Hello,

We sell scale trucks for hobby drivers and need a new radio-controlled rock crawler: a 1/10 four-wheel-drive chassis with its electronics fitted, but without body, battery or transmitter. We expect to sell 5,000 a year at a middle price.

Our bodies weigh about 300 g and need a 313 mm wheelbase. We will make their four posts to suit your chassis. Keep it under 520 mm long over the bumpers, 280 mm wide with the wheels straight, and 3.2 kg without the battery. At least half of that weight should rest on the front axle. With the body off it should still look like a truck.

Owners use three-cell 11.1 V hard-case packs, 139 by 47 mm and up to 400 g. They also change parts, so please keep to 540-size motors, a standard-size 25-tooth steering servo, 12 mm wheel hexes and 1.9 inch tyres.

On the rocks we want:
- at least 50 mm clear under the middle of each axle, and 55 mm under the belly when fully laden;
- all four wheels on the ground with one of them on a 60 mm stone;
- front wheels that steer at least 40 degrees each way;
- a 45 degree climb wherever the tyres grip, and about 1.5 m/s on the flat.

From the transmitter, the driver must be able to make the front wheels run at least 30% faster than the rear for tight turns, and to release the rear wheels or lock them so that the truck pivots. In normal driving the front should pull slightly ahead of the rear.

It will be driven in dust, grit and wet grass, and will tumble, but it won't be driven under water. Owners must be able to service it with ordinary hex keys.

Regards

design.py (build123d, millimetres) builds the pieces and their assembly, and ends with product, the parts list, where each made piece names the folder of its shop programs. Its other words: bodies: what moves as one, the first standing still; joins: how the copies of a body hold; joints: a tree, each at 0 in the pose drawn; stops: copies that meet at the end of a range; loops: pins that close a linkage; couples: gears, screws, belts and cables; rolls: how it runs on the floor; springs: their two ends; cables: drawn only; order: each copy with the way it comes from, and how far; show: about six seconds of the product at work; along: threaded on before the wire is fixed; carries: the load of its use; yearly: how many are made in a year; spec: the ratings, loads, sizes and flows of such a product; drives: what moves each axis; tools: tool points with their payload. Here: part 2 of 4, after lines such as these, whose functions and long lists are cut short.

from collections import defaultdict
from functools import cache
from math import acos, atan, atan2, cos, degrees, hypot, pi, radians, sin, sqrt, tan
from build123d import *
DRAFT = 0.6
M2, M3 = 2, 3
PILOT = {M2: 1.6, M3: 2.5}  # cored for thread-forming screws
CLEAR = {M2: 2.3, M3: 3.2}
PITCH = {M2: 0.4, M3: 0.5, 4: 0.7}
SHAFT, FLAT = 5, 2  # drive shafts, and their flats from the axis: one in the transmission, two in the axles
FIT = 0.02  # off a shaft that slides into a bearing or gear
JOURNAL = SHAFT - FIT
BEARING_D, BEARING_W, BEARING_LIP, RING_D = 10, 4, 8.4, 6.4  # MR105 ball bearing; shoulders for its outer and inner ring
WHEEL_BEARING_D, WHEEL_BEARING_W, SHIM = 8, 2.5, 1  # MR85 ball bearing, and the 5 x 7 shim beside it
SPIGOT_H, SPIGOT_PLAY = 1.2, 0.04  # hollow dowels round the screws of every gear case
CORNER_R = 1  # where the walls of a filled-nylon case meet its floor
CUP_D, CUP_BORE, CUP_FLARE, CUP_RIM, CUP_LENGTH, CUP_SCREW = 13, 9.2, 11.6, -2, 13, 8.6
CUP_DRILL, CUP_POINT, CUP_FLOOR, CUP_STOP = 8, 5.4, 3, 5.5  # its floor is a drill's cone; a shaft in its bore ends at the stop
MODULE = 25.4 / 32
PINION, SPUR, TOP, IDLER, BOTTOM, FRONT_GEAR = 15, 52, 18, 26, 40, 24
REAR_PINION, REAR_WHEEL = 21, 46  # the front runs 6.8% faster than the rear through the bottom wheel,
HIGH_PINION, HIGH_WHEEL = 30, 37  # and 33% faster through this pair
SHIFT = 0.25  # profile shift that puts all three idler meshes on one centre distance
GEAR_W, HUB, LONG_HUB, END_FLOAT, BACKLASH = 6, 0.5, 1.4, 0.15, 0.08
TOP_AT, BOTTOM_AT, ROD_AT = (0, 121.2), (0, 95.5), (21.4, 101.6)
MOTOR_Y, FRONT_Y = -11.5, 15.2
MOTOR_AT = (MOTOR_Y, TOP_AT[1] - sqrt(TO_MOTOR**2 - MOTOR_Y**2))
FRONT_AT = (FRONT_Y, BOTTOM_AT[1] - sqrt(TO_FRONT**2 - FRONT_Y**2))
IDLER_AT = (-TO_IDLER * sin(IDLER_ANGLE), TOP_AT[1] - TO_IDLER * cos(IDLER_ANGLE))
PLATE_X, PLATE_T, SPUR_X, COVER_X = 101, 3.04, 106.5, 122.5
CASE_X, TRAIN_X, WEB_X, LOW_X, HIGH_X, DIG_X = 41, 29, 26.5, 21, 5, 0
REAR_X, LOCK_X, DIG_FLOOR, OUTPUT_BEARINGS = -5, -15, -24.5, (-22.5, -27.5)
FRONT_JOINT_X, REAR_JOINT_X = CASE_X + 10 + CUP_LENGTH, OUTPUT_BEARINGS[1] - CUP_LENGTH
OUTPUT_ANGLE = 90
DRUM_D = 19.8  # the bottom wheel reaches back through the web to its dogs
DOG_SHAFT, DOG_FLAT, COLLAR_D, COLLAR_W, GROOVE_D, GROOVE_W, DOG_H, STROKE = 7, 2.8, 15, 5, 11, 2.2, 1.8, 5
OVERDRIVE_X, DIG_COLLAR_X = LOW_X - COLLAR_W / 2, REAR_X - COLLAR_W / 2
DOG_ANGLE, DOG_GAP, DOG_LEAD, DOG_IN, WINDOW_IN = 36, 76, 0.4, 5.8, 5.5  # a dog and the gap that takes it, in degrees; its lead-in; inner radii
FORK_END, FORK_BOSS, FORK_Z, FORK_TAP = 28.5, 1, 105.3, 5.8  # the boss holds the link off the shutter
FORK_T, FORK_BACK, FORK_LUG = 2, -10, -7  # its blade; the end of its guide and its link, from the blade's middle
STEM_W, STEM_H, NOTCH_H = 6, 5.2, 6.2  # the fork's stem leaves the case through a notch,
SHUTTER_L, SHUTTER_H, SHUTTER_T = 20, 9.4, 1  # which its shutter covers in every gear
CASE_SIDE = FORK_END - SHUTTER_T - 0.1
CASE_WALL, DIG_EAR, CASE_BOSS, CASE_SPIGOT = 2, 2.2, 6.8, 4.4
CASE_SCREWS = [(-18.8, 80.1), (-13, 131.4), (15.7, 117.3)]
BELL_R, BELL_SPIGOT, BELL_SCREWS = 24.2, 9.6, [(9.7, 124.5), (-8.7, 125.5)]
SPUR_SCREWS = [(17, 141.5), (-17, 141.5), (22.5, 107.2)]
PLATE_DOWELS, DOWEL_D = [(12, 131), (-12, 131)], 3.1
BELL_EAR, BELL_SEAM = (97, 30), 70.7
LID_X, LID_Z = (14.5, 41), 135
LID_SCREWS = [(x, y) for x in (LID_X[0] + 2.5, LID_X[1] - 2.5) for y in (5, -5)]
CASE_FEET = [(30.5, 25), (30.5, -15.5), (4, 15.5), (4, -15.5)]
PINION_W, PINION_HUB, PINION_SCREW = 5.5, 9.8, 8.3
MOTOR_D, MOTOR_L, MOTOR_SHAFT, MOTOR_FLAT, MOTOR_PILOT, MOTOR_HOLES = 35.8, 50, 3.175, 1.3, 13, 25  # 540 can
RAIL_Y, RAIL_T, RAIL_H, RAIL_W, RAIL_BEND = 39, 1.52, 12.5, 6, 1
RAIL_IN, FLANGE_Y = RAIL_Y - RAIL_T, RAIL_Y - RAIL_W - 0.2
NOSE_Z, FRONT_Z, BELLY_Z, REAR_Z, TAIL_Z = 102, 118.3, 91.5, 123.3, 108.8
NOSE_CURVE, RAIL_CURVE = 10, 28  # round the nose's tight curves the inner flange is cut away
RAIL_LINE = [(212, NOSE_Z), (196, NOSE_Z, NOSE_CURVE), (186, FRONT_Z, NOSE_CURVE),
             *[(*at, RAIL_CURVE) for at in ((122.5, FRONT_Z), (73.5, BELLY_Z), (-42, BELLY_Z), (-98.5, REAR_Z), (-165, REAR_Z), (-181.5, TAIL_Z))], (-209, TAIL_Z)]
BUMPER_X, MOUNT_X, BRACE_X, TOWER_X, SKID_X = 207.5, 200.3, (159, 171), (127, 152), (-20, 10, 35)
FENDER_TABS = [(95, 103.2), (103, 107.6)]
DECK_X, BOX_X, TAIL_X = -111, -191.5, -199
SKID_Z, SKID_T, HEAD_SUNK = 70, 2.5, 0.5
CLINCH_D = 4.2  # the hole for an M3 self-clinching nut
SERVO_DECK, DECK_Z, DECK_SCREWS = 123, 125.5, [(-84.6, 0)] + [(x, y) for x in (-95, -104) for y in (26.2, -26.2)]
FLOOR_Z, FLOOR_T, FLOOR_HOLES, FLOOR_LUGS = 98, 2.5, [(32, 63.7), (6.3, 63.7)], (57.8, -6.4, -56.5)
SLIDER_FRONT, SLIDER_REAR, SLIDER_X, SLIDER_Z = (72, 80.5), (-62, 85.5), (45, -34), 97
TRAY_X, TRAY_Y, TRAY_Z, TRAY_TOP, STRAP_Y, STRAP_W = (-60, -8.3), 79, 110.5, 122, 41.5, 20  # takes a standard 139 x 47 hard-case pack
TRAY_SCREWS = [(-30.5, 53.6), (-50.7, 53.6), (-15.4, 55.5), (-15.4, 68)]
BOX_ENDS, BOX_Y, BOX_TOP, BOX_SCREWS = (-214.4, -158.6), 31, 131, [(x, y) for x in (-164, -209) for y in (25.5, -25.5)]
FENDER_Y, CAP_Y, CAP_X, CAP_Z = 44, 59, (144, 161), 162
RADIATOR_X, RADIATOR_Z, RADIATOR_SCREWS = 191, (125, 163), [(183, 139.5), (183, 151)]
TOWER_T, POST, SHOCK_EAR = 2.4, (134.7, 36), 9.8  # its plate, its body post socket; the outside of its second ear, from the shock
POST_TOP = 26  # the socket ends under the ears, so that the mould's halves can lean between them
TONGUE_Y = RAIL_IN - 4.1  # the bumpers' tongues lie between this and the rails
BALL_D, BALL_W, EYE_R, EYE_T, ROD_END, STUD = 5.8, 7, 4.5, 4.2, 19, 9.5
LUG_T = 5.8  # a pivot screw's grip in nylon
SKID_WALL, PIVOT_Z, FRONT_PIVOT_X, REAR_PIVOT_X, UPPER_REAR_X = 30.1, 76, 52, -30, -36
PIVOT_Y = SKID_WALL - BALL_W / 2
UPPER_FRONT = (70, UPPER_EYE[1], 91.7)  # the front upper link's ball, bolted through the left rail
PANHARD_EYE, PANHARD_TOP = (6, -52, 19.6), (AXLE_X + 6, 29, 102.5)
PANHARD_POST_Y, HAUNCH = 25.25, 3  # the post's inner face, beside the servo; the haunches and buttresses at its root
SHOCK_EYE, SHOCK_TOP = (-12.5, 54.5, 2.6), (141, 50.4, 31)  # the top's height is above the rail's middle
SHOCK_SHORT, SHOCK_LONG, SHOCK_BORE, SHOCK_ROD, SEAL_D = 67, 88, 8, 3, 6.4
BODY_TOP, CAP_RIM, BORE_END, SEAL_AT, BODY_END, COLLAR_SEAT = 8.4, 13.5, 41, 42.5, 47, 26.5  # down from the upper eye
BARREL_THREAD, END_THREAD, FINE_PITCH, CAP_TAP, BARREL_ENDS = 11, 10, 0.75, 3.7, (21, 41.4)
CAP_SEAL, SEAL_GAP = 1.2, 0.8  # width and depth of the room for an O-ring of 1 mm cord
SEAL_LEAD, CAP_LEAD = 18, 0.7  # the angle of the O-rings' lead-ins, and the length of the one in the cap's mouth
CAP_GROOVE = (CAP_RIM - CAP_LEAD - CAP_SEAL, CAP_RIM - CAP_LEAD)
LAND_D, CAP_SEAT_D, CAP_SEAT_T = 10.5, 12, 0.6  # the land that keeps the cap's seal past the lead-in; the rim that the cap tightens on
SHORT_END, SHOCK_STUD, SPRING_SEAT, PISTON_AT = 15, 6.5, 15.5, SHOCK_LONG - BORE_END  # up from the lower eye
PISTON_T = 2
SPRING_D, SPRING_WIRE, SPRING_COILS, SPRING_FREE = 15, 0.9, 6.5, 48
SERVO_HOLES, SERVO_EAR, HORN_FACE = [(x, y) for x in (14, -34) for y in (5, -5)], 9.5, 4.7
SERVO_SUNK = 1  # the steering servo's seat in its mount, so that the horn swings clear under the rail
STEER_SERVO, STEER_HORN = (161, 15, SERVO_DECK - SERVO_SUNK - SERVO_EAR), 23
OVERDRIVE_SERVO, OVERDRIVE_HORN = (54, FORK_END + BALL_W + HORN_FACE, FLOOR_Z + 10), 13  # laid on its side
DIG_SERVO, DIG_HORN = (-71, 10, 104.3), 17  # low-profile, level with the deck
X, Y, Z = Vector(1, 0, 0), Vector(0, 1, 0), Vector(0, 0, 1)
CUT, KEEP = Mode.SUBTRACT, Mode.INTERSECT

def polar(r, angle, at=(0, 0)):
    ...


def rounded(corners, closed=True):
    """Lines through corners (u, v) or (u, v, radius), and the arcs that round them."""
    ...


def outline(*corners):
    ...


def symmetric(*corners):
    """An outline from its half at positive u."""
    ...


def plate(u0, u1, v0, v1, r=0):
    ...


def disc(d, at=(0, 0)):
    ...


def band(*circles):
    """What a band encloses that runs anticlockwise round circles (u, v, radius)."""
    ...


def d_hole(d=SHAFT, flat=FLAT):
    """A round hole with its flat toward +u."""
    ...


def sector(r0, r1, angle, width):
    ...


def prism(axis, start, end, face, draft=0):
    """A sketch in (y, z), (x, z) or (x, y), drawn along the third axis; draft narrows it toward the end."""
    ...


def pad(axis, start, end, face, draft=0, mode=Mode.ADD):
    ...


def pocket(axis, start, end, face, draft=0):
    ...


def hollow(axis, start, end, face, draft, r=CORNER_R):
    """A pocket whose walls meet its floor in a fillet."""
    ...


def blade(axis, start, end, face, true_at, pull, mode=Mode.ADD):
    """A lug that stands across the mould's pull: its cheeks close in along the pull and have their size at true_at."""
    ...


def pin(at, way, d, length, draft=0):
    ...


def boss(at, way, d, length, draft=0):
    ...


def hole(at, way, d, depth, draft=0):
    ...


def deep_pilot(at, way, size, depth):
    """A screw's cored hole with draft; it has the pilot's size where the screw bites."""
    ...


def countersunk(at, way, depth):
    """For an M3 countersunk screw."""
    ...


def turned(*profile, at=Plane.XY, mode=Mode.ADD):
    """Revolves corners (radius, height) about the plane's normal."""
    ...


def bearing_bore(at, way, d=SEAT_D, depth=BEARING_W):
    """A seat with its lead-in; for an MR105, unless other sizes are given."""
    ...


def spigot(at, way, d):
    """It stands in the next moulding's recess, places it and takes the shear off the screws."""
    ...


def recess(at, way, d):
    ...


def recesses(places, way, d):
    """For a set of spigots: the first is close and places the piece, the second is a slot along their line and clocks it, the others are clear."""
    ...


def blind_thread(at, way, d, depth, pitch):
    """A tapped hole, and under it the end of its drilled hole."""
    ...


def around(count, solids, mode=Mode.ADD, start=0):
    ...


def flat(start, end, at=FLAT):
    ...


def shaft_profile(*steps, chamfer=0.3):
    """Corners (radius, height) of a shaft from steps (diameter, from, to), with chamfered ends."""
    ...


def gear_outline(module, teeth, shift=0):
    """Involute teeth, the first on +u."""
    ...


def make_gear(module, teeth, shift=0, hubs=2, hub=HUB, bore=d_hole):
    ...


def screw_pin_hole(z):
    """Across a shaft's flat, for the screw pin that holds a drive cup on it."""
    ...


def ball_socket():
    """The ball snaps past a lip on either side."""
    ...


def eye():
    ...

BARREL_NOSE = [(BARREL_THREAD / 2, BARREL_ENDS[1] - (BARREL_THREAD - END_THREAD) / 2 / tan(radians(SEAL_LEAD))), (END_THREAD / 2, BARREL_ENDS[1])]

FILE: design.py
SHOCK_BODY = [(r, -s) for r, s in [(SHOCK_BORE / 2, BODY_TOP), (4.5, BODY_TOP), (5, BODY_TOP + 0.5), (5, CAP_GROOVE[0]), (4.5, CAP_GROOVE[0]), (4.5, CAP_GROOVE[1]), (LAND_D / 2, CAP_GROOVE[1]), (LAND_D / 2, CAP_RIM),
                                   (CAP_SEAT_D / 2, CAP_RIM), (CAP_SEAT_D / 2, CAP_RIM + CAP_SEAT_T), (BARREL_THREAD / 2, CAP_RIM + CAP_SEAT_T), *BARREL_NOSE, (4.5, BARREL_ENDS[1]), (4.5, 42.9), (5, 42.9),
                                   (5, BODY_END - 0.5), (4.5, BODY_END), (SEAL_D / 2, BODY_END), (SEAL_D / 2, SEAL_AT), (1.55, SEAL_AT), (1.55, BORE_END), (SHOCK_BORE / 2, BORE_END)]]
SEAL_CAP = [(r, -s) for r, s in [(5, 43), (6, 43), (6, 47.9), (5.7, 48.2), (1.6, 48.2), (1.6, BODY_END), (5.1, BODY_END), (5.1, BODY_END - 1.5), (5, BODY_END - 1.5)]]
PRELOAD_COLLAR = [(r, -s) for r, s in [(5.5, 23), (7.5, 23), (7.8, 23.3), (7.8, COLLAR_SEAT), (6.45, COLLAR_SEAT), (6.45, 28), (5.5, 28)]]
DRAG_GROOVE = (24, 25.5)  # in the collar: an O-ring drags on the thread and keeps the setting
SHOCK_SHAFT = shaft_profile((SHOCK_ROD, SHORT_END - SHOCK_STUD, PISTON_AT), (2, PISTON_AT, PISTON_AT + 5))


def turned_piece(profile):
    with BuildPart() as part:
        turned(*profile)
    return part.part


@cache
def make_shock_body():
    return turned_piece(SHOCK_BODY)


@cache
def make_seal_cap():
    return turned_piece(SEAL_CAP)


@cache
def make_preload_collar():
    with BuildPart() as part:
        turned(*PRELOAD_COLLAR)
        hole((0, 0, -DRAG_GROOVE[0]), -Z, BARREL_THREAD + 2 * SEAL_GAP, DRAG_GROOVE[1] - DRAG_GROOVE[0])
    return part.part


@cache
def make_shock_shaft():
    return turned_piece(SHOCK_SHAFT)


BLEED_FACE, BLEED_AT, BLEED_WASHER = 7.5, 5.8, 0.3


@cache
def make_shock_cap():
    """Laid out like a rod end: the eye about Z, the shock along X."""
    with BuildPart() as part:
        eye()
        axis = Plane((0, 0, 0), x_dir=Y, z_dir=X)
        turned((0, 3), (2, 3), (2.3, 4.4), (5.3, 5.6), (6.3, 7.6), (6.3, CAP_RIM), (0, CAP_RIM), at=axis)
        boss((BLEED_AT, 0, 0), Y, 5.2, BLEED_FACE)
        ball_socket()
        r = (END_THREAD - 1) / 2 + SEAL_GAP
        turned((0, CAP_GROOVE[0]), (r, CAP_GROOVE[0]), (r, CAP_GROOVE[1]), (r + CAP_LEAD * tan(radians(SEAL_LEAD)), CAP_RIM), (0, CAP_RIM), at=axis, mode=CUT)
        blind_thread((CAP_GROOVE[0], 0, 0), -X, END_THREAD, CAP_TAP, FINE_PITCH)
        hole((BLEED_AT, BLEED_FACE, 0), -Y, PILOT[M2], 6.2)
    return part.part


@cache
def make_piston():  # the oil passes its three notches
    with BuildPart() as part:
        boss((0, 0, PISTON_AT), Z, SHOCK_BORE - 0.15, PISTON_T)
        hole((0, 0, PISTON_AT), Z, 2.05, PISTON_T)
        around(3, [pin((3.9, 0, PISTON_AT), Z, 1.4, PISTON_T)], CUT)
    return part.part


@cache
def make_spring_cup():
    top = SHOCK_SHORT - 48.2
    return turned_piece([(3.3, 13), (5, 13), (7.8, 14.2), (7.8, SPRING_SEAT), (6.45, SPRING_SEAT), (6.2, 17), (3, 17), (2.8, top), (1.55, top), (1.55, SHORT_END), (3.3, SHORT_END)])


def shock_eyes(end, side):
    top = Vector(end * SHOCK_TOP[0], side * SHOCK_TOP[1], (FRONT_Z if end > 0 else REAR_Z) + SHOCK_TOP[2])
    return top, on_axle(end, SHOCK_EYE, side)


def spring_length(end):
    top, low = shock_eyes(end, 1)
    return (top - low).length - COLLAR_SEAT - SPRING_SEAT


@cache
def make_spring(end):
    r = SPRING_D / 2
    return turned_piece([(r - SPRING_WIRE, 0), (r, 0), (r, spring_length(end)), (r - SPRING_WIRE, spring_length(end))])


# ---------------------------------------------------------------- transmission (cases in the truck's frame; shafts along Z, at their X stations)
PINION_X = SPUR_X + HUB
SPUR_NUT = SPUR_X + GEAR_W - END_FLOAT
SHAFTS = {  # turned steps, and flats (from, to, distance from the axis)
    "top": ([(JOURNAL, TRAIN_X - 3.8, TRAIN_X + GEAR_W), (6, TRAIN_X + GEAR_W, PLATE_X - BEARING_W), (JOURNAL, PLATE_X - BEARING_W, SPUR_NUT - 0.5), (3, SPUR_NUT - 0.5, SPUR_NUT + 1), (4, SPUR_NUT + 1, SPUR_NUT + 6)],
            [(TRAIN_X - 3.8, TRAIN_X + GEAR_W, FLAT), (SPUR_X - 1, SPUR_NUT, FLAT)]),
    "idler": ([(JOURNAL, REAR_X + 0.1, TRAIN_X + GEAR_W), (RING_D, TRAIN_X + GEAR_W, CASE_X), (JOURNAL, CASE_X, CASE_X + 3.9)], [(REAR_X, TRAIN_X + GEAR_W, FLAT)]),
    "front": ([(7, CASE_X - GEAR_W - 0.1, CASE_X - GEAR_W + HUB), (JOURNAL, CASE_X - GEAR_W + HUB, FRONT_JOINT_X - CUP_STOP)], [(CASE_X - GEAR_W + HUB, FRONT_JOINT_X, FLAT)]),
    "selector": ([(JOURNAL, REAR_X + 0.1, HIGH_X + GEAR_W), (DOG_SHAFT - 0.05, HIGH_X + GEAR_W, LOW_X), (JOURNAL, LOW_X, CASE_X + 3.9)],
                 [(HIGH_X + GEAR_W, LOW_X, DOG_FLAT), (TRAIN_X + GEAR_W, CASE_X + BEARING_W, FLAT)]),
    "rear": ([(JOURNAL, REAR_JOINT_X + CUP_STOP, OUTPUT_BEARINGS[0] + BEARING_W), (DOG_SHAFT - 0.05, OUTPUT_BEARINGS[0] + BEARING_W, REAR_X - 0.1)],
             [(REAR_JOINT_X, OUTPUT_BEARINGS[1] - 0.5, FLAT), (LOCK_X - 0.5, REAR_X, DOG_FLAT)]),
}
SCREW_PINS = {"front": FRONT_JOINT_X - CUP_SCREW, "rear": REAR_JOINT_X + CUP_SCREW}
SPACER_BORE = SHAFT + 0.1
SPACER = (7, TRAIN_X - HIGH_X - GEAR_W)  # diameter and length, between the idler's gears
SPUR_SPACER = (6.5, SPUR_X - PLATE_X)  # the nut clamps the spur, this and the bearing's inner ring against the shaft's shoulder
ROD_ENDS = (DIG_FLOOR - 2, WEB_X + 1.4)
DOG_ANGLES = (0, 120, 240)
LOOSE_BORE, LOOSE_W = WHEEL_BEARING_D - 0.01, GEAR_W - SHIM  # a light press for two MR85 bearings, which end at this height


def gearbox_profile(name):
    return shaft_profile(*SHAFTS[name][0], chamfer=0.2 if name == "front" else 0.45)


@cache
def make_shaft(name):
    with BuildPart() as part:
        turned(*gearbox_profile(name))
        for start, end, at in SHAFTS[name][1]:
            flat(start, end, at - FIT)
        if name in SCREW_PINS:
            screw_pin_hole(SCREW_PINS[name])
    return part.part


@cache
def make_spacer():
    return make_ring(SPACER_BORE, *SPACER)


def make_spur_spacer():
    return make_ring(SPACER_BORE, *SPUR_SPACER)


@cache
def make_fork_rod():
    return turned_piece(shaft_profile((3, *ROD_ENDS)))


@cache
def make_motor_pinion():
    with BuildPart() as part:
        pad("z", 0, PINION_W, gear_outline(MODULE, PINION))
        boss((0, 0, PINION_W), Z, PINION_HUB, PINION_W)
        hole((0, 0, 0), Z, MOTOR_SHAFT + 0.025, 2 * PINION_W)
        hole((0, 0, PINION_SCREW), X, M3, 6)
    return part.part


def dog_windows(start, end):
    for a in DOG_ANGLES:
        window = sector(WINDOW_IN, 8.1, a, DOG_GAP)
        pocket("z", start, end, window.fillet_2d(0.5, window.vertices()))


@cache
def make_loose_wheel(teeth, shift=0, hub=HUB, drum=0, recess=0.6):
    """It turns on two ball bearings on the selector shaft until a collar's dogs enter its windows; a drum lengthens it toward the dogs."""
    low, top, rim = HUB if drum else 0, GEAR_W - hub, MODULE * teeth / 2 - 3.2
    with BuildPart() as part:
        pad("z", low, top, gear_outline(MODULE, teeth, shift))
        if drum:
            boss((0, 0, low), -Z, DRUM_D, drum + low)  # it also keeps the teeth off the case's web
        for face, floor in ((top, top - recess), (0, recess))[:1 if drum else 2]:
            turned((9.6, face), (10, floor), (rim - 0.4, floor), (rim, face), mode=CUT)
        bearing_bore((0, 0, top), -Z, LOOSE_BORE, top + drum)
        dog_windows(-drum, GEAR_W)
    return part.part


def make_bottom_wheel():
    return make_loose_wheel(BOTTOM, SHIFT, drum=TRAIN_X - LOW_X)


def make_high_wheel():
    return make_loose_wheel(HIGH_WHEEL)


def make_rear_wheel():
    return make_loose_wheel(REAR_WHEEL, -SHIFT, LONG_HUB, recess=0.2)


def make_high_pinion():
    return make_gear(MODULE, HIGH_PINION, -SHIFT)


def make_rear_pinion():
    return make_gear(MODULE, REAR_PINION, hub=LONG_HUB)


@cache
def make_dog_collar():
    w, g, r = COLLAR_W / 2, GROOVE_W / 2, COLLAR_D / 2
    with BuildPart() as part:
        turned((0, -w), (r, -w), (r, -g), (GROOVE_D / 2, -g), (GROOVE_D / 2, g), (r, g), (r, w), (0, w))
        for a in DOG_ANGLES:
            for s in (1, -1):
                dog = prism("z", s * w, s * (w + DOG_H), sector(DOG_IN, r - 0.1, a, DOG_ANGLE), 1)
                add(dog.chamfer(DOG_LEAD, None, dog.faces().sort_by(Axis.Z)[::s][-1].edges().filter_by(GeomType.LINE)))
        pocket("z", -w, w, d_hole(DOG_SHAFT + 0.04, DOG_FLAT + 0.03))
    return part.part


@cache
def make_fork():
    """In the truck's Y and Z, about the collar's middle."""
    way, face = degrees(atan2(ROD_AT[1] - BOTTOM_AT[1], ROD_AT[0])), FORK_T / 2
    with BuildPart() as part:
        pad("x", -face, face, sector(GROOVE_D / 2 + 0.15, 9, way, 176).moved(Location(BOTTOM_AT)))
        pad("x", -face, face, band((*polar(8, way - 35, BOTTOM_AT), 0), (*ROD_AT, 2.7), (*polar(8, way + 35, BOTTOM_AT), 0)))
        boss((face, *ROD_AT), -X, 5.8, face - FORK_BACK)
        pad("x", FORK_LUG + STEM_W / 2, FORK_BACK, outline((19.8, FORK_Z - STEM_H / 2), (FORK_END, FORK_Z - STEM_H / 2), (FORK_END, FORK_Z + STEM_H / 2), (19.8, FORK_Z + STEM_H / 2, 0.5)))
        pad("x", FORK_LUG - SHUTTER_L / 2, FORK_LUG + SHUTTER_L / 2, plate(FORK_END - SHUTTER_T, FORK_END, FORK_Z - SHUTTER_H / 2, FORK_Z + SHUTTER_H / 2))
        boss((FORK_LUG, FORK_END, FORK_Z), Y, STEM_H, FORK_BOSS)
        hole((face, *ROD_AT), -X, 3.08, face - FORK_BACK)
        blind_thread((FORK_LUG, FORK_END + FORK_BOSS, FORK_Z), -Y, M3, FORK_TAP, PITCH[M3])
    return part.part


def front_chamber(wall=0):
    return band(*[(*at, r + wall) for at, r in ((TOP_AT, 8.7), (IDLER_AT, 11.9), (BOTTOM_AT, 20.7), (FRONT_AT, 11.1))])


def rear_chamber(wall=0):
    return band(*[(*at, r + wall) for at, r in ((IDLER_AT, 13), (BOTTOM_AT, 20.7), (ROD_AT, 3.7))])


def wheel_chamber(wall=0):
    return band(*[(*at, r + wall) for at, r in ((IDLER_AT, 11), (BOTTOM_AT, 19.5), (ROD_AT, 3.7))])


def dig_chamber(wall=0):
    return band((*BOTTOM_AT, 10.2 + wall), (*ROD_AT, 3.6 + wall))


def bearing_seat(at, face, way, through=False):
    """A pocket for an MR105 from a face, and the relief behind it that clears the inner ring."""
    bearing_bore((face, *at), way)
    hole((face, *at), way, BEARING_LIP, 7 if through else BEARING_W + 0.2)


def shutter_pad(start, end):
    """The flat side that a fork's shutter slides over."""
    pad("x", start, end, outline((17.2, 99.5), (CASE_SIDE, 99.5, 1), (CASE_SIDE, FORK_Z + 5, 0.5), (17.2, FORK_Z + 5)), DRAFT)


def fork_notch(start, collar):
    """Open at one end, so that the case slides over the fork's stem."""
    pocket("x", start, collar - STROKE + FORK_BACK - 0.5, plate(19, 32, FORK_Z - NOTCH_H / 2, FORK_Z + NOTCH_H / 2), DRAFT)


def notch_tongue(start, collar):
    """It fills the next case's notch up to the fork's stem."""
    half = NOTCH_H / 2 - 0.05
    pad("x", start, collar + FORK_LUG + STEM_W / 2 + 0.5, plate(CASE_SIDE - 2.2, CASE_SIDE, FORK_Z - half, FORK_Z + half), DRAFT)


def case_foot(x, y, top):
    pad("x", x - 4, x + 4, plate(y - 2.7, y + 2.7, SKID_Z + SKID_T, top))


def spine():
    """The rib along the top of the bell housing and the front case."""
    return band((0, TOP_AT[1] + 6.5, 1.3), (0, TOP_AT[1] + 8.8, 1.3))


@cache
def make_front_case():
    with BuildPart() as part:
        pad("x", CASE_X, CASE_X + 2.5, front_chamber(CASE_WALL - 0.1))
        for at in CASE_SCREWS:
            boss((CASE_X, *at), X, CASE_BOSS - 0.3, 2.5)
            spigot((CASE_X, *at), -X, CASE_SPIGOT)
        for at in (IDLER_AT, BOTTOM_AT):
            boss((CASE_X, *at), X, 13.6, 5.2, 1)
        boss((CASE_X, *FRONT_AT), X, 13.8, 10, 1)
        pad("x", CASE_X, CASE_X + 5, band((*TOP_AT, 7.5), (*BELL_SCREWS[0], 4), (*BELL_SCREWS[1], 4)))
        pad("x", CASE_X, CASE_X + 5, spine())
        for at in (IDLER_AT, BOTTOM_AT):
            bearing_seat(at, CASE_X, X)
        bearing_seat(FRONT_AT, CASE_X, X, True)
        bearing_seat(FRONT_AT, CASE_X + 10, -X)
        hole((CASE_X, *TOP_AT), X, 7, 5)
        recess((CASE_X + 5, *TOP_AT), -X, BELL_SPIGOT)
        for at in BELL_SCREWS:
            hole((CASE_X, *at), X, CLEAR[M3], 5)
            hole((CASE_X, *at), X, 6, 2)
        for at in CASE_SCREWS:
            hole((CASE_X - SPIGOT_H, *at), X, CLEAR[M2], 5)
    return part.part


@cache
def make_centre_case():
    with BuildPart() as part:
        pad("x", WEB_X, CASE_X, front_chamber(CASE_WALL + 0.15), 1)
        pad("x", WEB_X, TRAIN_X, rear_chamber(CASE_WALL))
        shutter_pad(WEB_X, TRAIN_X)
        notch_tongue(WEB_X, OVERDRIVE_X)
        for at in CASE_SCREWS:
            boss((WEB_X, *at), X, CASE_BOSS + 0.2, CASE_X - WEB_X, 1)
            spigot((WEB_X, *at), -X, CASE_SPIGOT)
        for x, y in CASE_FEET[:2]:
            case_foot(x, y, 84)
        for y in (5, -5):
            pad("x", WEB_X, CASE_X, plate(y - 2.3, y + 2.3, 127, LID_Z + 0.04), DRAFT)
            pad("x", WEB_X, LID_X[0], plate(y - 2.3, y + 2.3, 128.6, LID_Z + 0.04), DRAFT)
        hollow("x", CASE_X, TRAIN_X, front_chamber(), DRAFT)
        boss((WEB_X, *TOP_AT), -X, 12.6, 2.6, 1)
        bearing_seat(TOP_AT, TRAIN_X, -X)
        hole((WEB_X, *BOTTOM_AT), X, DRUM_D + 1, TRAIN_X - WEB_X)
        hole((WEB_X, *IDLER_AT), X, 8, 2.5)
        hole((WEB_X, *ROD_AT), X, 3.05, 1.5)
        for at in CASE_SCREWS:
            hole((CASE_X, *at), -X, CLEAR[M2] + 0.3, CASE_X - WEB_X + SPIGOT_H, 0.7)
        recesses([(CASE_X, *at) for at in CASE_SCREWS], -X, CASE_SPIGOT)
        for x, y in CASE_FEET[:2]:
            hole((x, y, SKID_Z + SKID_T), Z, PILOT[M3], 6.6)
        for at in LID_SCREWS:
            hole((*at, LID_Z + 0.1), -Z, PILOT[M2], 5)
    return part.part


@cache
def make_rear_case():
    with BuildPart() as part:
        pad("x", DIG_X, WEB_X, rear_chamber(CASE_WALL + 0.2), DRAFT)
        shutter_pad(DIG_X, WEB_X)
        notch_tongue(DIG_X, DIG_COLLAR_X)
        for at in CASE_SCREWS:
            boss((DIG_X, *at), X, CASE_BOSS + 0.3, WEB_X - DIG_X, DRAFT)
        pad("x", DIG_X, WEB_X, band((*CASE_SCREWS[2], 1.2), (*BOTTOM_AT, 1.2)), DRAFT)
        for x, y in CASE_FEET[2:]:
            case_foot(x, y, 84)
        hollow("x", WEB_X, DIG_X + 2.5, rear_chamber(0.2), DRAFT)
        pocket("x", WEB_X, WEB_X - 3, disc(13.4, TOP_AT))
        fork_notch(WEB_X, OVERDRIVE_X)
        for at in (IDLER_AT, BOTTOM_AT):
            boss((DIG_X, *at), X, 13.6, HIGH_X - DIG_X)
            bearing_seat(at, HIGH_X, -X, True)
        hole((DIG_X, *ROD_AT), X, 3.05, 3)
        for face, way in ((WEB_X, -X), (DIG_X, X)):
            for at in CASE_SCREWS:
                deep_pilot((face, *at), way, M2, (WEB_X - DIG_X) / 2 - 0.8)
            recesses([(face, *at) for at in CASE_SCREWS], way, CASE_SPIGOT)
        for x, y in CASE_FEET[2:]:
            hole((x, y, SKID_Z + SKID_T), Z, PILOT[M3], 6.6)
    return part.part


@cache
def make_dig_case():
    step, face = REAR_X - 0.6, OUTPUT_BEARINGS[0] + BEARING_W
    with BuildPart() as part:
        pad("x", DIG_X, step - CASE_WALL, wheel_chamber(CASE_WALL + 2 * CORNER_R))
        pad("x", step, OUTPUT_BEARINGS[1], dig_chamber(CASE_WALL - 0.2), DRAFT)
        fillet(part.faces().filter_by(Axis.X).sort_by(Axis.X)[1].inner_wires()[0].edges(), CORNER_R)
        pad("x", DIG_X, OUTPUT_BEARINGS[1], wheel_chamber(CASE_WALL - 0.1), DRAFT, KEEP)
        shutter_pad(DIG_X, OUTPUT_BEARINGS[1])
        for at in CASE_SCREWS:
            pad("x", DIG_X, DIG_X - DIG_EAR, band((*at, CASE_BOSS / 2), (*(IDLER_AT if at[1] > TOP_AT[1] else BOTTOM_AT), 9)))
            spigot((DIG_X, *at), X, CASE_SPIGOT)
        hollow("x", DIG_X, step, wheel_chamber(), DRAFT)
        hollow("x", step + CORNER_R, DIG_FLOOR, dig_chamber(-0.1), DRAFT, CORNER_R / 2)
        fork_notch(DIG_X, DIG_COLLAR_X)
        boss((step, *IDLER_AT), X, 8, REAR_X - step - END_FLOAT)  # the rear pinion's thrust face
        boss((DIG_FLOOR, *BOTTOM_AT), X, 17.2, face - DIG_FLOOR, 1)
        for a in DOG_ANGLES:
            pad("x", face, LOCK_X, sector(WINDOW_IN, 8.4, a + 60 + OUTPUT_ANGLE, 120 - DOG_GAP).moved(Location(BOTTOM_AT)))
        bearing_seat(BOTTOM_AT, face, -X, True)
        bearing_seat(BOTTOM_AT, OUTPUT_BEARINGS[1], X)
        hole((DIG_FLOOR, *ROD_AT), -X, 3.05, 2.1)
        for at in CASE_SCREWS:
            hole((DIG_X + SPIGOT_H, *at), -X, CLEAR[M2], DIG_EAR + SPIGOT_H)
    return part.part


@cache
def make_case_lid():
    top, middle = LID_Z + 1.6, sum(LID_X) / 2
    with BuildPart() as part:
        pad("z", LID_Z, top, plate(*LID_X, -7.4, 7.4, 2))
        pad("z", top, top + 0.8, band((middle - 2.8, -3, 1.5), (middle + 2.8, -3, 1.5)))  # mock shift gate and lever
        boss((middle, -3, top), Z, 2.2, 2.6, 2)
        pad("z", top, top + 0.8, plate(middle - 8, middle + 8, 2.4, 3.6))
        pad("z", top, top + 1.8, plate(middle - 1.4, middle + 1.4, 2, 4), 2)
        for at in LID_SCREWS:
            hole((*at, LID_Z), Z, CLEAR[M2], 2)
    return part.part


@cache
def make_bell_housing():
    axis, tail = Plane((0, *TOP_AT), x_dir=Y, z_dir=X), CASE_X + 5
    with BuildPart() as part:
        turned((0, PLATE_X), (BELL_R, PLATE_X), (BELL_R - 0.3, PLATE_X - 4), (9, 79), (8.8, BELL_SEAM), (7.8, BELL_SEAM), (7.4, tail), (0, tail), at=axis)
        pad("x", 79, tail, spine(), DRAFT)
        spigot((tail, *TOP_AT), -X, BELL_SPIGOT)
        for a in (50, 90, 130, 10, -30):
            add(bell_rib(a))
        for at in BELL_SCREWS:
            pad("x", 90, tail, band((*at, 3.1), (*TOP_AT, 3.1)), DRAFT)
        for y, z in SPUR_SCREWS:
            pad("x", PLATE_X, PLATE_X - 7.5, band((y, z, 2.5), (0.7 * y, 0.7 * z + 0.3 * TOP_AT[1], 2.4)))
        for s in (1, -1):
            pad("x", PLATE_X, PLATE_X - 8, plate(s * 20, s * (BELL_EAR[1] + 3.5), SERVO_DECK, SERVO_DECK + 3))
            hole((BELL_EAR[0], s * BELL_EAR[1], SERVO_DECK), Z, CLEAR[M3], 3)
        with BuildPart(mode=CUT):
            turned((7.3, PLATE_X), (BELL_R - 2.2, PLATE_X), (BELL_R - 2.4, PLATE_X - 3.2), (9.4, 82.6), (7.6, 82.6), at=axis)
            for at in PLATE_DOWELS:
                hole((82, *at), X, 5, PLATE_X - 82, DRAFT)
        for at in PLATE_DOWELS:
            boss((PLATE_X, *at), X, DOWEL_D, PLATE_T - 0.4, 1)
        hole((tail, *MOTOR_AT), X, MOTOR_D + 1.7, PLATE_X - tail, DRAFT)
        bearing_seat(TOP_AT, PLATE_X, -X)
        hole((PLATE_X - BEARING_W, *TOP_AT), -X, BEARING_LIP, PLATE_X - tail, 0.9)
        for at in BELL_SCREWS:
            deep_pilot((tail, *at), X, M3, 12)
            hole((88, *at), -X, 3.4, 28.5, DRAFT)
        for at in SPUR_SCREWS:
            hole((PLATE_X, *at), -X, PILOT[M2], 7.5)
    return part.part


def bell_rib(angle):
    with BuildPart() as rib:
        blade("z", -0.8, 0.8, outline((PLATE_X - 4, 5), (PLATE_X - 4, 23.4), (74, 11.4), (BELL_SEAM, 10.8), (BELL_SEAM, 5)), (80, 0, 0), -X)
        boss((PLATE_X - 4, 21.6, 0), -X, 3.6, 4, 2)  # a mock bolt
    return rib.part.rotate(Axis.X, angle).moved(Location((0, *TOP_AT)))


def spur_outline(wall=0):
    return band((*TOP_AT, BELL_R - wall), (*MOTOR_AT, 17.9 - wall))

MOTOR_WAY = degrees(atan2(TOP_AT[1] - MOTOR_AT[1], -MOTOR_Y))
MOTOR_SCREWS = [polar(MOTOR_HOLES / 2, MOTOR_WAY + a, MOTOR_AT) for a in (90, -90)]


@cache
def make_motor_plate():
    with BuildPart() as part:
        pad("z", 0, PLATE_T, spur_outline())
        for at in SPUR_SCREWS:
            boss((*at, 0), Z, 8.6, PLATE_T)
            hole((*at, 0), Z, 2.5, PLATE_T)
        for at, d in ((TOP_AT, BEARING_LIP), (MOTOR_AT, MOTOR_PILOT + 0.1), *((at, CLEAR[M3]) for at in MOTOR_SCREWS + PLATE_DOWELS)):
            hole((*at, 0), Z, d, PLATE_T)
    return part.part


@cache
def make_spur_cover():
    back = PLATE_X + PLATE_T
    with BuildPart() as part:
        pad("x", back, COVER_X, spur_outline(), 1)
        fillet(part.faces().sort_by(Axis.X)[-1].edges(), 2.5)
        for at in SPUR_SCREWS:
            boss((back, *at), X, 5.6, 2.5)
        hollow("x", back, COVER_X - 2, spur_outline(1.8), 0.9)
        for at in SPUR_SCREWS:
            hole((back, *at), X, CLEAR[M2], 2.5)
    return part.part


# ---------------------------------------------------------------- frame (in the truck's frame; the left of each pair)
def rail_holes():
    """(x, z, diameter) of each hole in a rail's web."""
    through = [(BUMPER_X, NOSE_Z), (MOUNT_X, NOSE_Z), UPPER_FRONT[::2], (UPPER_REAR_X, BELLY_Z), (DECK_X, REAR_Z), (BOX_X, TAIL_Z), (TAIL_X, TAIL_Z)]
    through += [(x, FRONT_Z) for x in (*BRACE_X, *TOWER_X)] + [(x, BELLY_Z) for x in SKID_X] + [(-x, REAR_Z) for x in TOWER_X]
    return [(*at, CLEAR[M3]) for at in through] + [(*at, CLINCH_D) for at in FENDER_TABS]


def rail_section(inset, reach=RAIL_W):
    """The room that the channel encloses (inset 0) or its hollow (inset = the sheet), swept along the rail."""
    half, r = RAIL_H / 2 - inset, RAIL_BEND + RAIL_T - inset
    section = Plane.YZ.offset(RAIL_LINE[0][0]) * outline((RAIL_Y - reach, NOSE_Z - half), (RAIL_Y - inset, NOSE_Z - half, r), (RAIL_Y - inset, NOSE_Z + half, r), (RAIL_Y - reach, NOSE_Z + half))
    return Solid.sweep(section, Plane.XZ.offset(-RAIL_Y) * rounded(RAIL_LINE, False))


def flange_reliefs(web=RAIL_H / 2 - RAIL_BEND - RAIL_T, past=2):
    """Notches in (x, z) that take the inner flange off the nose's curves, from a little before each to a little past it."""
    notches = []
    for k in (1, 2):
        before, corner, after = (Vector(*c[:2]) for c in RAIL_LINE[k - 1:k + 2])
        a, b = (before - corner).normalized(), (after - corner).normalized()
        half, inward, r = acos(a.dot(b)) / 2, (a + b).normalized(), NOSE_CURVE - web
        root, run = corner + inward * web / sin(half), r / tan(half) + past
        apex = root + inward * run / cos(half)
        notches.append(outline(tuple(root + a * run)[:2], (root.X, root.Y, r), tuple(root + b * run)[:2], tuple(apex)[:2]))
    return notches


@cache
def make_left_rail():
    with BuildPart() as part:
        add(rail_section(0))
        add(rail_section(RAIL_T, RAIL_W + 1), mode=CUT)
        for notch in flange_reliefs():
            pocket("y", RAIL_Y - RAIL_W, RAIL_Y, notch)
        for x, z, d in rail_holes():
            hole((x, RAIL_Y, z), -Y, d, RAIL_T + 0.1)
    return part.part


@cache
def make_right_rail():
    return mirror(make_left_rail(), Plane.XZ)


def rail_boss(x, z, inner, size=PILOT[M3], sides=(1, -1), outer=RAIL_IN):
    """A block on each side that reaches into the rail's channel and takes a screw through its web."""
    for s in sides:
        pad("z", z - 3.4, z + 3.4, plate(x - 3.2, x + 3.2, s * inner, s * outer))
        hole((x, s * outer, z), -Y * s, size, outer - inner + 0.6)


SKID_TOP = BELLY_Z + 3.4


@cache
def make_skid():
    front, rear, floor = FRONT_PIVOT_X + 5, UPPER_REAR_X - 4.5, SKID_Z + SKID_T
    with BuildPart() as part:
        pad("z", SKID_TOP, SKID_Z, plate(rear, front, -FLANGE_Y, FLANGE_Y), DRAFT)
        pocket("z", SKID_TOP, floor, plate(rear - 5, front + 0.2 + 20, -SKID_WALL - 0.16, SKID_WALL + 0.16), 0.5)
        pocket("y", -40, 40, outline((rear - 1, SKID_Z), (REAR_PIVOT_X - 4.5, SKID_Z), (REAR_PIVOT_X - 4.7, 81), (rear - 1, 86)))
        for s in (1, -1):
            for x, way in ((FRONT_PIVOT_X, 1), (REAR_PIVOT_X, -1)):
                pad("y", s * (SKID_WALL - BALL_W), s * (SKID_WALL - BALL_W - LUG_T), band((x - 4.4, floor, 0), (x + 4.4, floor, 0), (x, PIVOT_Z, 3.3)))
                pocket("z", SKID_Z, floor, plate(x - way * 5.5, x + way * 20, s * (SKID_WALL - BALL_W), s * (SKID_WALL - 0.03)))
                hole((x, s * PIVOT_Y, PIVOT_Z), Y * s, CLEAR[M3], 8)
                hole((x, s * PIVOT_Y, PIVOT_Z), -Y * s, PILOT[M3], 11)
        for s in (1, -1):
            wall, r = SKID_WALL + 0.16 - (SKID_TOP - floor) * tan(radians(0.5)), SKID_T / 2
            cove = outline((s * (wall - 2 * r), floor), (s * wall, floor, r), (s * (wall + 2 * r * tan(radians(0.5))), floor + 2 * r), (s * (wall + r), floor - r))
            pad("x", REAR_PIVOT_X + 5.5, FRONT_PIVOT_X - 5.5, cove)  # between floor and wall
        for x in SKID_X:
            rail_boss(x, BELLY_Z, SKID_WALL + 0.5)
        rail_boss(UPPER_REAR_X, BELLY_Z, SKID_WALL + 0.5, CLEAR[M3])
        x, y, z = UPPER_FRONT  # a finger in the left rail's channel spaces this ball from the web
        pad("y", y + BALL_W / 2, RAIL_IN, outline((front - 6, BELLY_Z - 3.4), (x + 3.3, z - 3.3, 3.2), (x + 3.3, z + 3.2, 3.2), (front - 6, SKID_TOP)))
        pocket("z", SKID_TOP + 0.2, BELLY_Z - 1.2, plate(front - 4, x - 4, y + BALL_W / 2 + 1.7, RAIL_IN - 1.7, 0.6), DRAFT)
        hole((x, y, z), Y, CLEAR[M3], RAIL_Y - y)
        for at in CASE_FEET:
            hole((*at, SKID_Z), Z, 6.8, HEAD_SUNK)
            countersunk((*at, SKID_Z + HEAD_SUNK), Z, SKID_T - HEAD_SUNK)
    return part.part


def servo_holes(at):
    return [(at * Location(hole_at)).position for hole_at in SERVO_HOLES]


def seat(at, way=Z, x=None):
    """A place whose Z points along way."""
    return Location(Plane(at, x_dir=x, z_dir=way))


STEER_SEAT, OVERDRIVE_SEAT, DIG_SEAT = seat(STEER_SERVO, -Z, X), seat(OVERDRIVE_SERVO, -Y, X), seat(DIG_SERVO, -Z, Y)


@cache
def make_servo_mount():
    """Cross member with bays for the steering servo and a winch, arms for the bell housing and the panhard post."""
    low, front, rear = FRONT_Z - 3.4 + 0.4, STEER_SERVO[0] + 17, STEER_SERVO[0] - 37
    with BuildPart() as part:
        pad("z", low, SERVO_DECK, plate(rear, front, -FLANGE_Y, FLANGE_Y))
        for s in (1, -1):
            pad("z", low, SERVO_DECK, outline((rear, s * 27.6), (BELL_EAR[0] - 3.4, s * 27.2, 2), (BELL_EAR[0] - 3.4, s * FLANGE_Y, 2), (rear, s * FLANGE_Y)))
            hole((BELL_EAR[0], s * BELL_EAR[1], low), Z, PILOT[M3], 8)
            pocket("z", low, SERVO_DECK, plate(rear + 5.6, front - 5.6, s * 2.4, s * 28, 1))
        pocket("z", SERVO_DECK - SERVO_SUNK, SERVO_DECK, plate(rear - 1, front + 1, STEER_SERVO[1] - 10.5, STEER_SERVO[1] + 10.5))
        for x in (rear + 2.9, front - 2.9):
            pocket("z", low, SERVO_DECK - 2.5, plate(x - 1.2, x + 1.2, -7, 7, 1))
        for s in (1, -1):
            for start, end in ((TOWER_X[0], TOWER_X[0]), (TOWER_X[1], BRACE_X[0]), (BRACE_X[1], BRACE_X[1])):
                pad("z", low, FRONT_Z + 3.2, plate(start - 3.2, end + 3.2, s * 30, s * RAIL_IN))
            for x in (*BRACE_X, *TOWER_X):
                hole((x, s * RAIL_IN, FRONT_Z), -Y * s, PILOT[M3], 9.6)
        x, y, z = PANHARD_TOP
        back, face = x - BALL_W / 2 - LUG_T, x - BALL_W / 2
        post = band((y, z, 3.5), (FLANGE_Y - 0.05, low, 0), (PANHARD_POST_Y, low, 0))
        blade("x", back, face, post, (0, 0, z), -Z)
        haunches = prism("y", 0, RAIL_IN, outline((back - HAUNCH, low), (back, low - HAUNCH), (face, low - HAUNCH), (face + HAUNCH, low)))
        add(haunches & prism("x", rear, front, post))
        for start, end in ((back - HAUNCH, back + HAUNCH / 2), (face - HAUNCH / 2, face + HAUNCH)):  # two buttresses carry the post's root up the bay's wall
            pad("x", start, end, outline((PANHARD_POST_Y, low), (y, low), (y, SERVO_DECK - SERVO_SUNK)))
        hole((x, y, z), -X, PILOT[M3], 11)
        for at in servo_holes(STEER_SEAT):
            for s in (1, -1):
                hole((at.X, s * at.Y, low), Z, PILOT[M3], 8)
    return part.part


@cache
def make_bumper_mount():
    """Front cross member: a ramp between the rails' noses, with ribs that fan out from its foot."""
    half = RAIL_IN - 5.3
    with BuildPart() as part:
        pad("y", -half, half, outline((186, 123), (188.5, 123), (204, 105.4), (211, 105.4), (211, 103), (203, 103), (186, 120.6)))
        with BuildPart(mode=Mode.PRIVATE) as ribs:
            for y in (0, 12, -12, 26, -26):
                pad("z", 100, 125, band((186, y, 1), (209, y / 3, 1)))
            pad("y", -half, half, outline((188, 122.4), (191.5, 122.4), (207, 104.6), (203, 104.6)), mode=KEEP)
        add(ribs.part)
        for s in (1, -1):
            gusset = prism("y", 0, s * half, outline((MOUNT_X - 3.4, NOSE_Z + 3), (MOUNT_X + 2, NOSE_Z + 3), (MOUNT_X - 3.6, 112.4)))
            add(gusset & prism("x", 190, 210, outline((s * 27.3, NOSE_Z), (s * 40, NOSE_Z), (s * 40, 115), (s * 27, 115))))
        rail_boss(MOUNT_X, NOSE_Z, 27.5)
        rail_boss(BUMPER_X, NOSE_Z, TONGUE_Y - 6.6, outer=TONGUE_Y - 0.05)
    return part.part


def bumper_tongues(root, back, tip, x, z, inside):
    """Webs across the bumper's hollow, from its face to its back, that go on as tongues into the ends of the rails."""
    with BuildPart() as part:
        for s in (1, -1):
            side = outline((root, z - 10), (back, z - 10), (back, z - 3.3), (tip, z - 3.1), (tip, z + 3.1), (back, z + 3.3), (back, z + 10), (root, z + 10))
            blade("y", s * TONGUE_Y, s * (RAIL_IN - 0.06), side, (x, 0, 0), X * (tip - root))
            hole((x, s * (RAIL_IN + 1), z), -Y * s, CLEAR[M3], 7)
        add(inside, mode=KEEP)
    return part.part


def front_bumper_skin(wall, back):
    with BuildPart() as part:
        pad("z", 90, 120, outline((back, wall - 53), (218 - wall / 2, wall - 52.8), (231.5 - wall, -30), (231.5 - wall, 30), (218 - wall / 2, 52.8 - wall), (back, 53 - wall)))
        pad("y", -60, 60, outline((back, 96 + wall), (221 - wall / 2, 96.3 + wall), (231.5 - wall, 107.5), (231.5 - wall, 111.2 - wall), (back, 112 - wall)), mode=KEEP)
        pad("x", back, 235, symmetric((44 - wall / 2, 95 + wall), (54 - wall, 106.5), (54 - wall, 115)), 1, KEEP)
    return part.part


@cache
def make_front_bumper():
    with BuildPart() as part:
        add(front_bumper_skin(0, 212.4))
        pad("x", 224, 229.6, plate(-17, 17, 101.6, 107.4, 2.8), 3)
        add(front_bumper_skin(2.2, 212.4), mode=CUT)
        add(bumper_tongues(231, 212.4, BUMPER_X - 3.2, BUMPER_X, NOSE_Z, front_bumper_skin(1, 200)))
        pocket("x", 232, 220, plate(-13, 13, 103.2, 105.8, 1.2), DRAFT)
    return part.part


BUMPER_EYE = (-211, 46)


@cache
def make_rear_bumper():
    back = BOX_ENDS[0] - 0.6
    with BuildPart() as part:
        pad("y", -56, 56, outline((-209.4, 113.2), (-234, 112.8), (-234, 110.6), (-218, 102.4), (-209.4, 102.2)))
        pad("x", -209.4, -235, plate(-55, 55, 90, 120), DRAFT, KEEP)
        blade("y", -52.8, 52.8, outline((-209.4, 111.2), (-229.6, 110.8), (-217.6, 104.4), (-209.4, 104.2)), (-209.4, 0, 0), -X, CUT)
        pocket("z", 100, 115, outline((-209, -31.9), (back, -31.8), (back, 31.8), (-209, 31.9)))
        add(bumper_tongues(-232, -209.4, TAIL_X + 3.2, TAIL_X, TAIL_Z, prism("y", -50, 50, outline((-190, 112.4), (-232, 112), (-217.8, 103.4), (-190, 103)))))
        for s in (1, -1):
            ear = prism("z", 110, 114, outline((-209.4, s * 40.5), (-205.6, s * 40.6), (-205.6, s * 51), (-209.4, s * 55)))
            add(ear.intersect(prism("y", -56, 56, outline((-209.4, 111.2), (-205, 111.25), (-205, 113.15), (-209.4, 113.2)))))
            hole((BUMPER_EYE[0], s * BUMPER_EYE[1], 114), -Z, 5, 4)
    return part.part


@cache
def make_tower():
    """Front left or rear right; heights from the rail's middle."""
    x, y, z = SHOCK_TOP
    ear = x + SHOCK_EAR
    with BuildPart() as part:
        pad("y", RAIL_Y, RAIL_Y + TOWER_T, outline((122.5, -5, 2), (155.5, -5, 2), (155.5, 5), (ear, 20), (ear, 23), (140.5, 23), (139, POST_TOP), (129, POST_TOP), (122.5, 6)))
        pad("y", RAIL_Y, RAIL_Y - 5.6, plate(126, 150, RAIL_H / 2 + 0.1, RAIL_H / 2 + 3.4))
        add(Solid.make_cylinder(4.4, POST_TOP - 9, Plane((*POST, 9), x_dir=X)))
        pad("y", RAIL_Y, POST[1], plate(POST[0] - 4.4, POST[0] + 4.4, 9, POST_TOP))
        blade("x", x - 10.6, x - 7, outline((RAIL_Y, 3), (44, 8), (y + 2.4, POST_TOP), (RAIL_Y, POST_TOP)), (0, y + 2.6, 0), Y)
        pad("x", x - 10.6, x - 7, outline((y - 6.4, POST_TOP), (y + 2.4, POST_TOP), (y + 3.6, z - 1), (y - 2, z + 3)))
        add(Solid.make_cylinder(4, 7.1, Plane((x - BALL_W / 2, y, z), x_dir=Z, z_dir=-X)))
        blade("x", ear - 2.8, ear - 0.2, outline((RAIL_Y, 10), (43, 12), (49.5, 23), (RAIL_Y, 23)), (0, y, 0), Y)
        pad("x", ear - 2.8, ear - 0.2, outline((44.5, 23), (49.5, 23), (y + 3, z - 2), (y - 3.6, z)))
        add(Solid.make_cylinder(4, SHOCK_EAR - BALL_W / 2, Plane((x + BALL_W / 2, y, z), x_dir=Z, z_dir=X)))
        hole((x, y, z), -X, PILOT[M3], 12)
        hole((x, y, z), X, CLEAR[M3], 12)
        hole((POST[0], POST[1], 23), -X, PILOT[M3], 5)  # for the body post's screw
        hole((*POST, POST_TOP), -Z, 5.6, POST_TOP - 10.8, DRAFT)
        for at in TOWER_X:
            hole((at, RAIL_Y, 0), Y, CLEAR[M3], 3)
    return part.part


@cache
def make_mirrored_tower():
    return mirror(make_tower(), Plane.XZ)


FENDER_RIM = [(68, 81), (90, 138.5, 6), (135, 162), (184, 161, 12), (209, 136, 8), (209.5, 81)]
FENDER_STEP = [(73, 81), (88, 114), (105, 124), (109, 146), (135, 160), (183, 158.5), (195, 146), (195.5, 81)]
FENDER_WALL, FENDER_LUGS = 1.8, [(165, 146), (115, 141)]


def fender_skin(wall):
    """The wheel well: an outer arch, and a smaller inner one that leaves steps at both ends."""
    with BuildPart() as part:
        for corners, start, end in ((FENDER_RIM, 80, 57), (FENDER_STEP, 60, FENDER_Y)):
            face = Face(rounded(corners).offset_2d(-wall, Kind.INTERSECTION)) if wall else outline(*corners)
            pad("y", start, end + wall, face, 2)
    return part.part


@cache
def make_left_fender():
    with BuildPart() as part:
        add(fender_skin(0))
        pad("y", 80, CAP_Y - 7, plate(CAP_X[0] - 6, CAP_X[1] + 6, CAP_Z - 4.5, CAP_Z + 0.18), DRAFT)
        pad("y", FENDER_Y + 1, 30, outline((124, 144), (140, 144), (140, 135), (158, 135), (158, 156.4, 3), (130.4, 156.4, 3), (124, 152.6, 3)), 3)
        add(fender_skin(FENDER_WALL).cut(*[prism("y", FENDER_Y + FENDER_WALL, CAP_Y + 3, plate(x - 2.7, x + 2.7, CAP_Z - 7.2, CAP_Z), DRAFT) for x in CAP_X]), mode=CUT)
        pocket("y", FENDER_Y + 3, 31.4, outline((125.8, 120), (156.2, 120), (156.2, 154.6, 1.5), (130.8, 154.6, 1.5), (125.8, 151.6, 1.5)), 3)
        pocket("y", FENDER_Y + 2.5, 29, outline((119, 100), (158, 100), (158, 128), (153, 148.5), (127, 148.5), (119, 126)), 1)
        pocket("y", 82, 40, outline((60, 70), (60, 93.4), (86, 96), (108, 102), (121, 123), (196, 123), (206, 125.4), (215, 126), (215, 70)), DRAFT)
        pocket("z", 70, 170, outline((66, 78), (90, 75.4), (135, 69.5), (184, 62.6), (212, 58.6), (212, 90), (66, 90)))
        for x in CAP_X:
            hole((x, CAP_Y, CAP_Z + 1), -Z, PILOT[M3], 9)
            pocket("y", FENDER_Y, CAP_Y - 2.8, plate(x - 1.4, x + 1.4, CAP_Z - 5.3, CAP_Z - 1.5), DRAFT)
        pad("y", RAIL_Y, RAIL_Y + 2.8, outline((184, 124.6), (194, 124.6), (194, 122.4), (204.4, 116), (204.4, 97, 2), (192, 97), (184, 112)))
        pad("y", RAIL_Y, FENDER_Y + FENDER_WALL, plate(184, 194, 122, 124.6))
        hole((MOUNT_X, RAIL_Y, NOSE_Z), Y, CLEAR[M3], 3)
        hole((201.6, RAIL_Y, 114.4), Y, 2, 3)
        pocket("y", FENDER_Y, FENDER_Y + FENDER_WALL, plate(118.6, 122, 145, 149.2, 1))
        pad("y", RAIL_Y, FENDER_Y + FENDER_WALL, band(*[(*at, 4.4) for at in FENDER_TABS]))
        for x, z in FENDER_TABS:
            hole((x, RAIL_Y, z), Y, CLEAR[M3], 4)
            hole((x, RAIL_Y + 2.8, z), Y, 6.2, 6)
        for x, z in RADIATOR_SCREWS:
            hole((x, FENDER_Y, z), Y, CLEAR[M3], FENDER_WALL)
        hole((*POST, 150), Z, 6, 8)
        for x, z in FENDER_LUGS:
            pad("y", FENDER_Y + 0.5, RAIL_Y - 0.8, plate(x - 2.8, x + 2.8, z, z + 3.4), DRAFT)
            hole((x, RAIL_Y + 2, z), Z, PILOT[M3], 3.4)
    return part.part


@cache
def make_right_fender():
    return mirror(make_left_fender(), Plane.XZ)


CAP_T = 2


@cache
def make_fender_cap():
    """About its middle, its square tab toward the outside."""
    half = (CAP_X[1] - CAP_X[0]) / 2
    with BuildPart() as part:
        pad("z", 0, CAP_T, symmetric((half + 4.4, -6.6, 6), (half + 4.4, 4.6, 4.2), (half - 0.5, 4.6), (half - 0.5, 6.6, 0.6)), 8)
        for s in (1, -1):
            hole((s * half, 0, 0), Z, CLEAR[M3], CAP_T)
    return part.part


@cache
def make_radiator():
    low, high = RADIATOR_Z
    face, half = RADIATOR_X, 41.5
    with BuildPart() as part:
        pad("x", face, face - 6.5, plate(-half, half, low, high, 1))
        pocket("x", face, face - 1, plate(2.5 - half, half - 2.5, low + 1.5, high - 2.5))
        for k in range(19):
            pad("x", face - 1, face - 0.2, plate(2.5 - half, half - 2.5, low + 2.5 + k * 1.76, low + 3.4 + k * 1.76))
        pocket("x", face - 6.5, face - 3, plate(2 - half, half - 2, low + 2, high - 2))
        pad("z", high - 1.2, high, outline((face - 6.5, -35), (face - 6.5, 35), (face - 11, 27), (face - 11, -27)))
        for s in (1, -1):
            fan = (face - 3, s * 18, 145.5)  # mock fans
            boss(fan, -X, 30, 8, 3)
            hole((face - 11, *fan[1:]), X, 26, 7.9)
            boss(fan, -X, 5, 7)
            for x, z in RADIATOR_SCREWS:
                pad("x", face - 3, x - 3, plate(s * 35, s * FENDER_Y, z - 2.7, z + 2.7, 1))
                hole((x, s * FENDER_Y, z), -Y * s, PILOT[M3], 10)
        add(Solid.make_cylinder(2, 2, Plane((face - 3.3, 37, high), x_dir=Y)))
        add(Solid.make_cylinder(3.2, 1.6, Plane((face - 3.3, 37, high + 2), x_dir=Y)))
    return part.part


def floor_edge(x):
    """The floor tray's outer edge, which the slider lies against."""
    (x0, y0), (x1, y1) = SLIDER_FRONT, SLIDER_REAR
    return y0 + (y1 - y0) * (x - x0) / (x1 - x0)


def floor_tray():
    under = FLOOR_Z - FLOOR_T
    pad("z", under, FLOOR_Z, outline((SLIDER_FRONT[0], RAIL_Y), SLIDER_FRONT, (*SLIDER_REAR, 5), (SLIDER_REAR[0], 66), (-54, 47), (-30, 44), (-26, RAIL_Y)))
    pad("z", under, under - 7.6, plate(-26, 58, RAIL_Y, RAIL_Y + 2.55), DRAFT)
    for x in (-10, 1, 22, 44, 55):
        pad("x", x - 0.8, x + 0.8, outline((RAIL_Y + 1, under), (78, under), (78, under - 1.5), (RAIL_Y + 1, under - 7)))
    for x in SLIDER_X:
        plan = prism("z", under - 5, FLOOR_Z + 5, outline((x - 4, 70), (x + 4, 70), (x + 4, floor_edge(x + 4)), (x - 4, floor_edge(x - 4))))
        add(pin((x, 70, SLIDER_Z), Y, 6.2, 20) & plan)
        deep_pilot((x, floor_edge(x) + 0.2, SLIDER_Z), -Y, M3, floor_edge(x) - 69)
    for x in FLOOR_LUGS:
        boss((x, floor_edge(x) - 2.6, FLOOR_Z), Z, 5, 3.4, 1)
        hole((x, floor_edge(x) - 2.6, FLOOR_Z + 3.4), -Z, PILOT[M2], 4)
    for x in SKID_X:
        hole((x, RAIL_Y, BELLY_Z), Y, CLEAR[M3], 2.5)
    for at in TRAY_SCREWS:
        boss((*at, FLOOR_Z), Z, 6.6, TRAY_Z - FLOOR_Z, 1)
        deep_pilot((*at, TRAY_Z), -Z, M3, TRAY_Z - FLOOR_Z)


@cache
def make_left_floor():
    with BuildPart() as part:
        floor_tray()
        for at in servo_holes(OVERDRIVE_SEAT)[::2]:
            back = at.Y + SERVO_EAR + 2.5
            blade("y", back, back + 7.6, outline((at.X - 2.9, FLOOR_Z), (at.X + 2.9, FLOOR_Z), (at.X + 2.6, FLOOR_Z + 18.5), (at.X - 2.6, FLOOR_Z + 18.5)), OVERDRIVE_SERVO, Z)
        for at in servo_holes(OVERDRIVE_SEAT):
            hole((at.X, at.Y + SERVO_EAR, at.Z), Y, PILOT[M3], 11)
        for at in FLOOR_HOLES:
            hole((*at, FLOOR_Z), -Z, 3, FLOOR_T)
    return part.part


@cache
def make_right_floor():
    with BuildPart() as part:
        floor_tray()
    return mirror(part.part, Plane.XZ)


SLIDER_T = 3.4


@cache
def make_left_slider():
    front, rear = SLIDER_FRONT[0], SLIDER_REAR[0] - 10

    def wall(outside, inside=0):
        return outline((front, floor_edge(front) + inside), (front, floor_edge(front) + outside), (rear, floor_edge(rear) + outside, 11), (rear + 2, 68), (rear + 2 + SLIDER_T, 68), (rear + SLIDER_T, floor_edge(rear) + inside, 8))

    with BuildPart() as part:
        pad("z", 90.5, 102, wall(SLIDER_T + 0.1, -0.04), 0.7)
        pad("z", 90.5, FLOOR_Z, wall(SLIDER_T - 0.3, -0.2).intersect(plate(rear - 5, SLIDER_REAR[0] - 0.2, 60, 100)).face())
        pad("z", 88, 90.5, outline((front, floor_edge(front)), (front, floor_edge(front) + 6, 1), (rear - 1, floor_edge(rear) + 5.6, 6), (rear, 84), (rear + 9, floor_edge(rear + 9))))
        pad("z", FLOOR_Z - FLOOR_T, FLOOR_Z, outline((rear + 3, 68), (SLIDER_REAR[0] - 0.2, 68), (SLIDER_REAR[0] - 0.2, SLIDER_REAR[1] + 0.3), (rear + 3, 82)))
        hole((rear + 6.4, 75, FLOOR_Z), -Z, 3.6, FLOOR_T)
        for x in SLIDER_X:
            face = floor_edge(x) + 1.8
            hole((x, floor_edge(x) - 1, SLIDER_Z), Y, CLEAR[M3], 5)
            pocket("y", face, face + 3, outline((x - 3.2, 103), (x - 3.2, SLIDER_Z - 3.2, 3.1), (x + 3.2, SLIDER_Z - 3.2, 3.1), (x + 3.2, 103)))
    return part.part


@cache
def make_right_slider():
    return mirror(make_left_slider(), Plane.XZ)


TRAY_FLOOR, TRAY_WALL = TRAY_Z + 2.5, 1.8
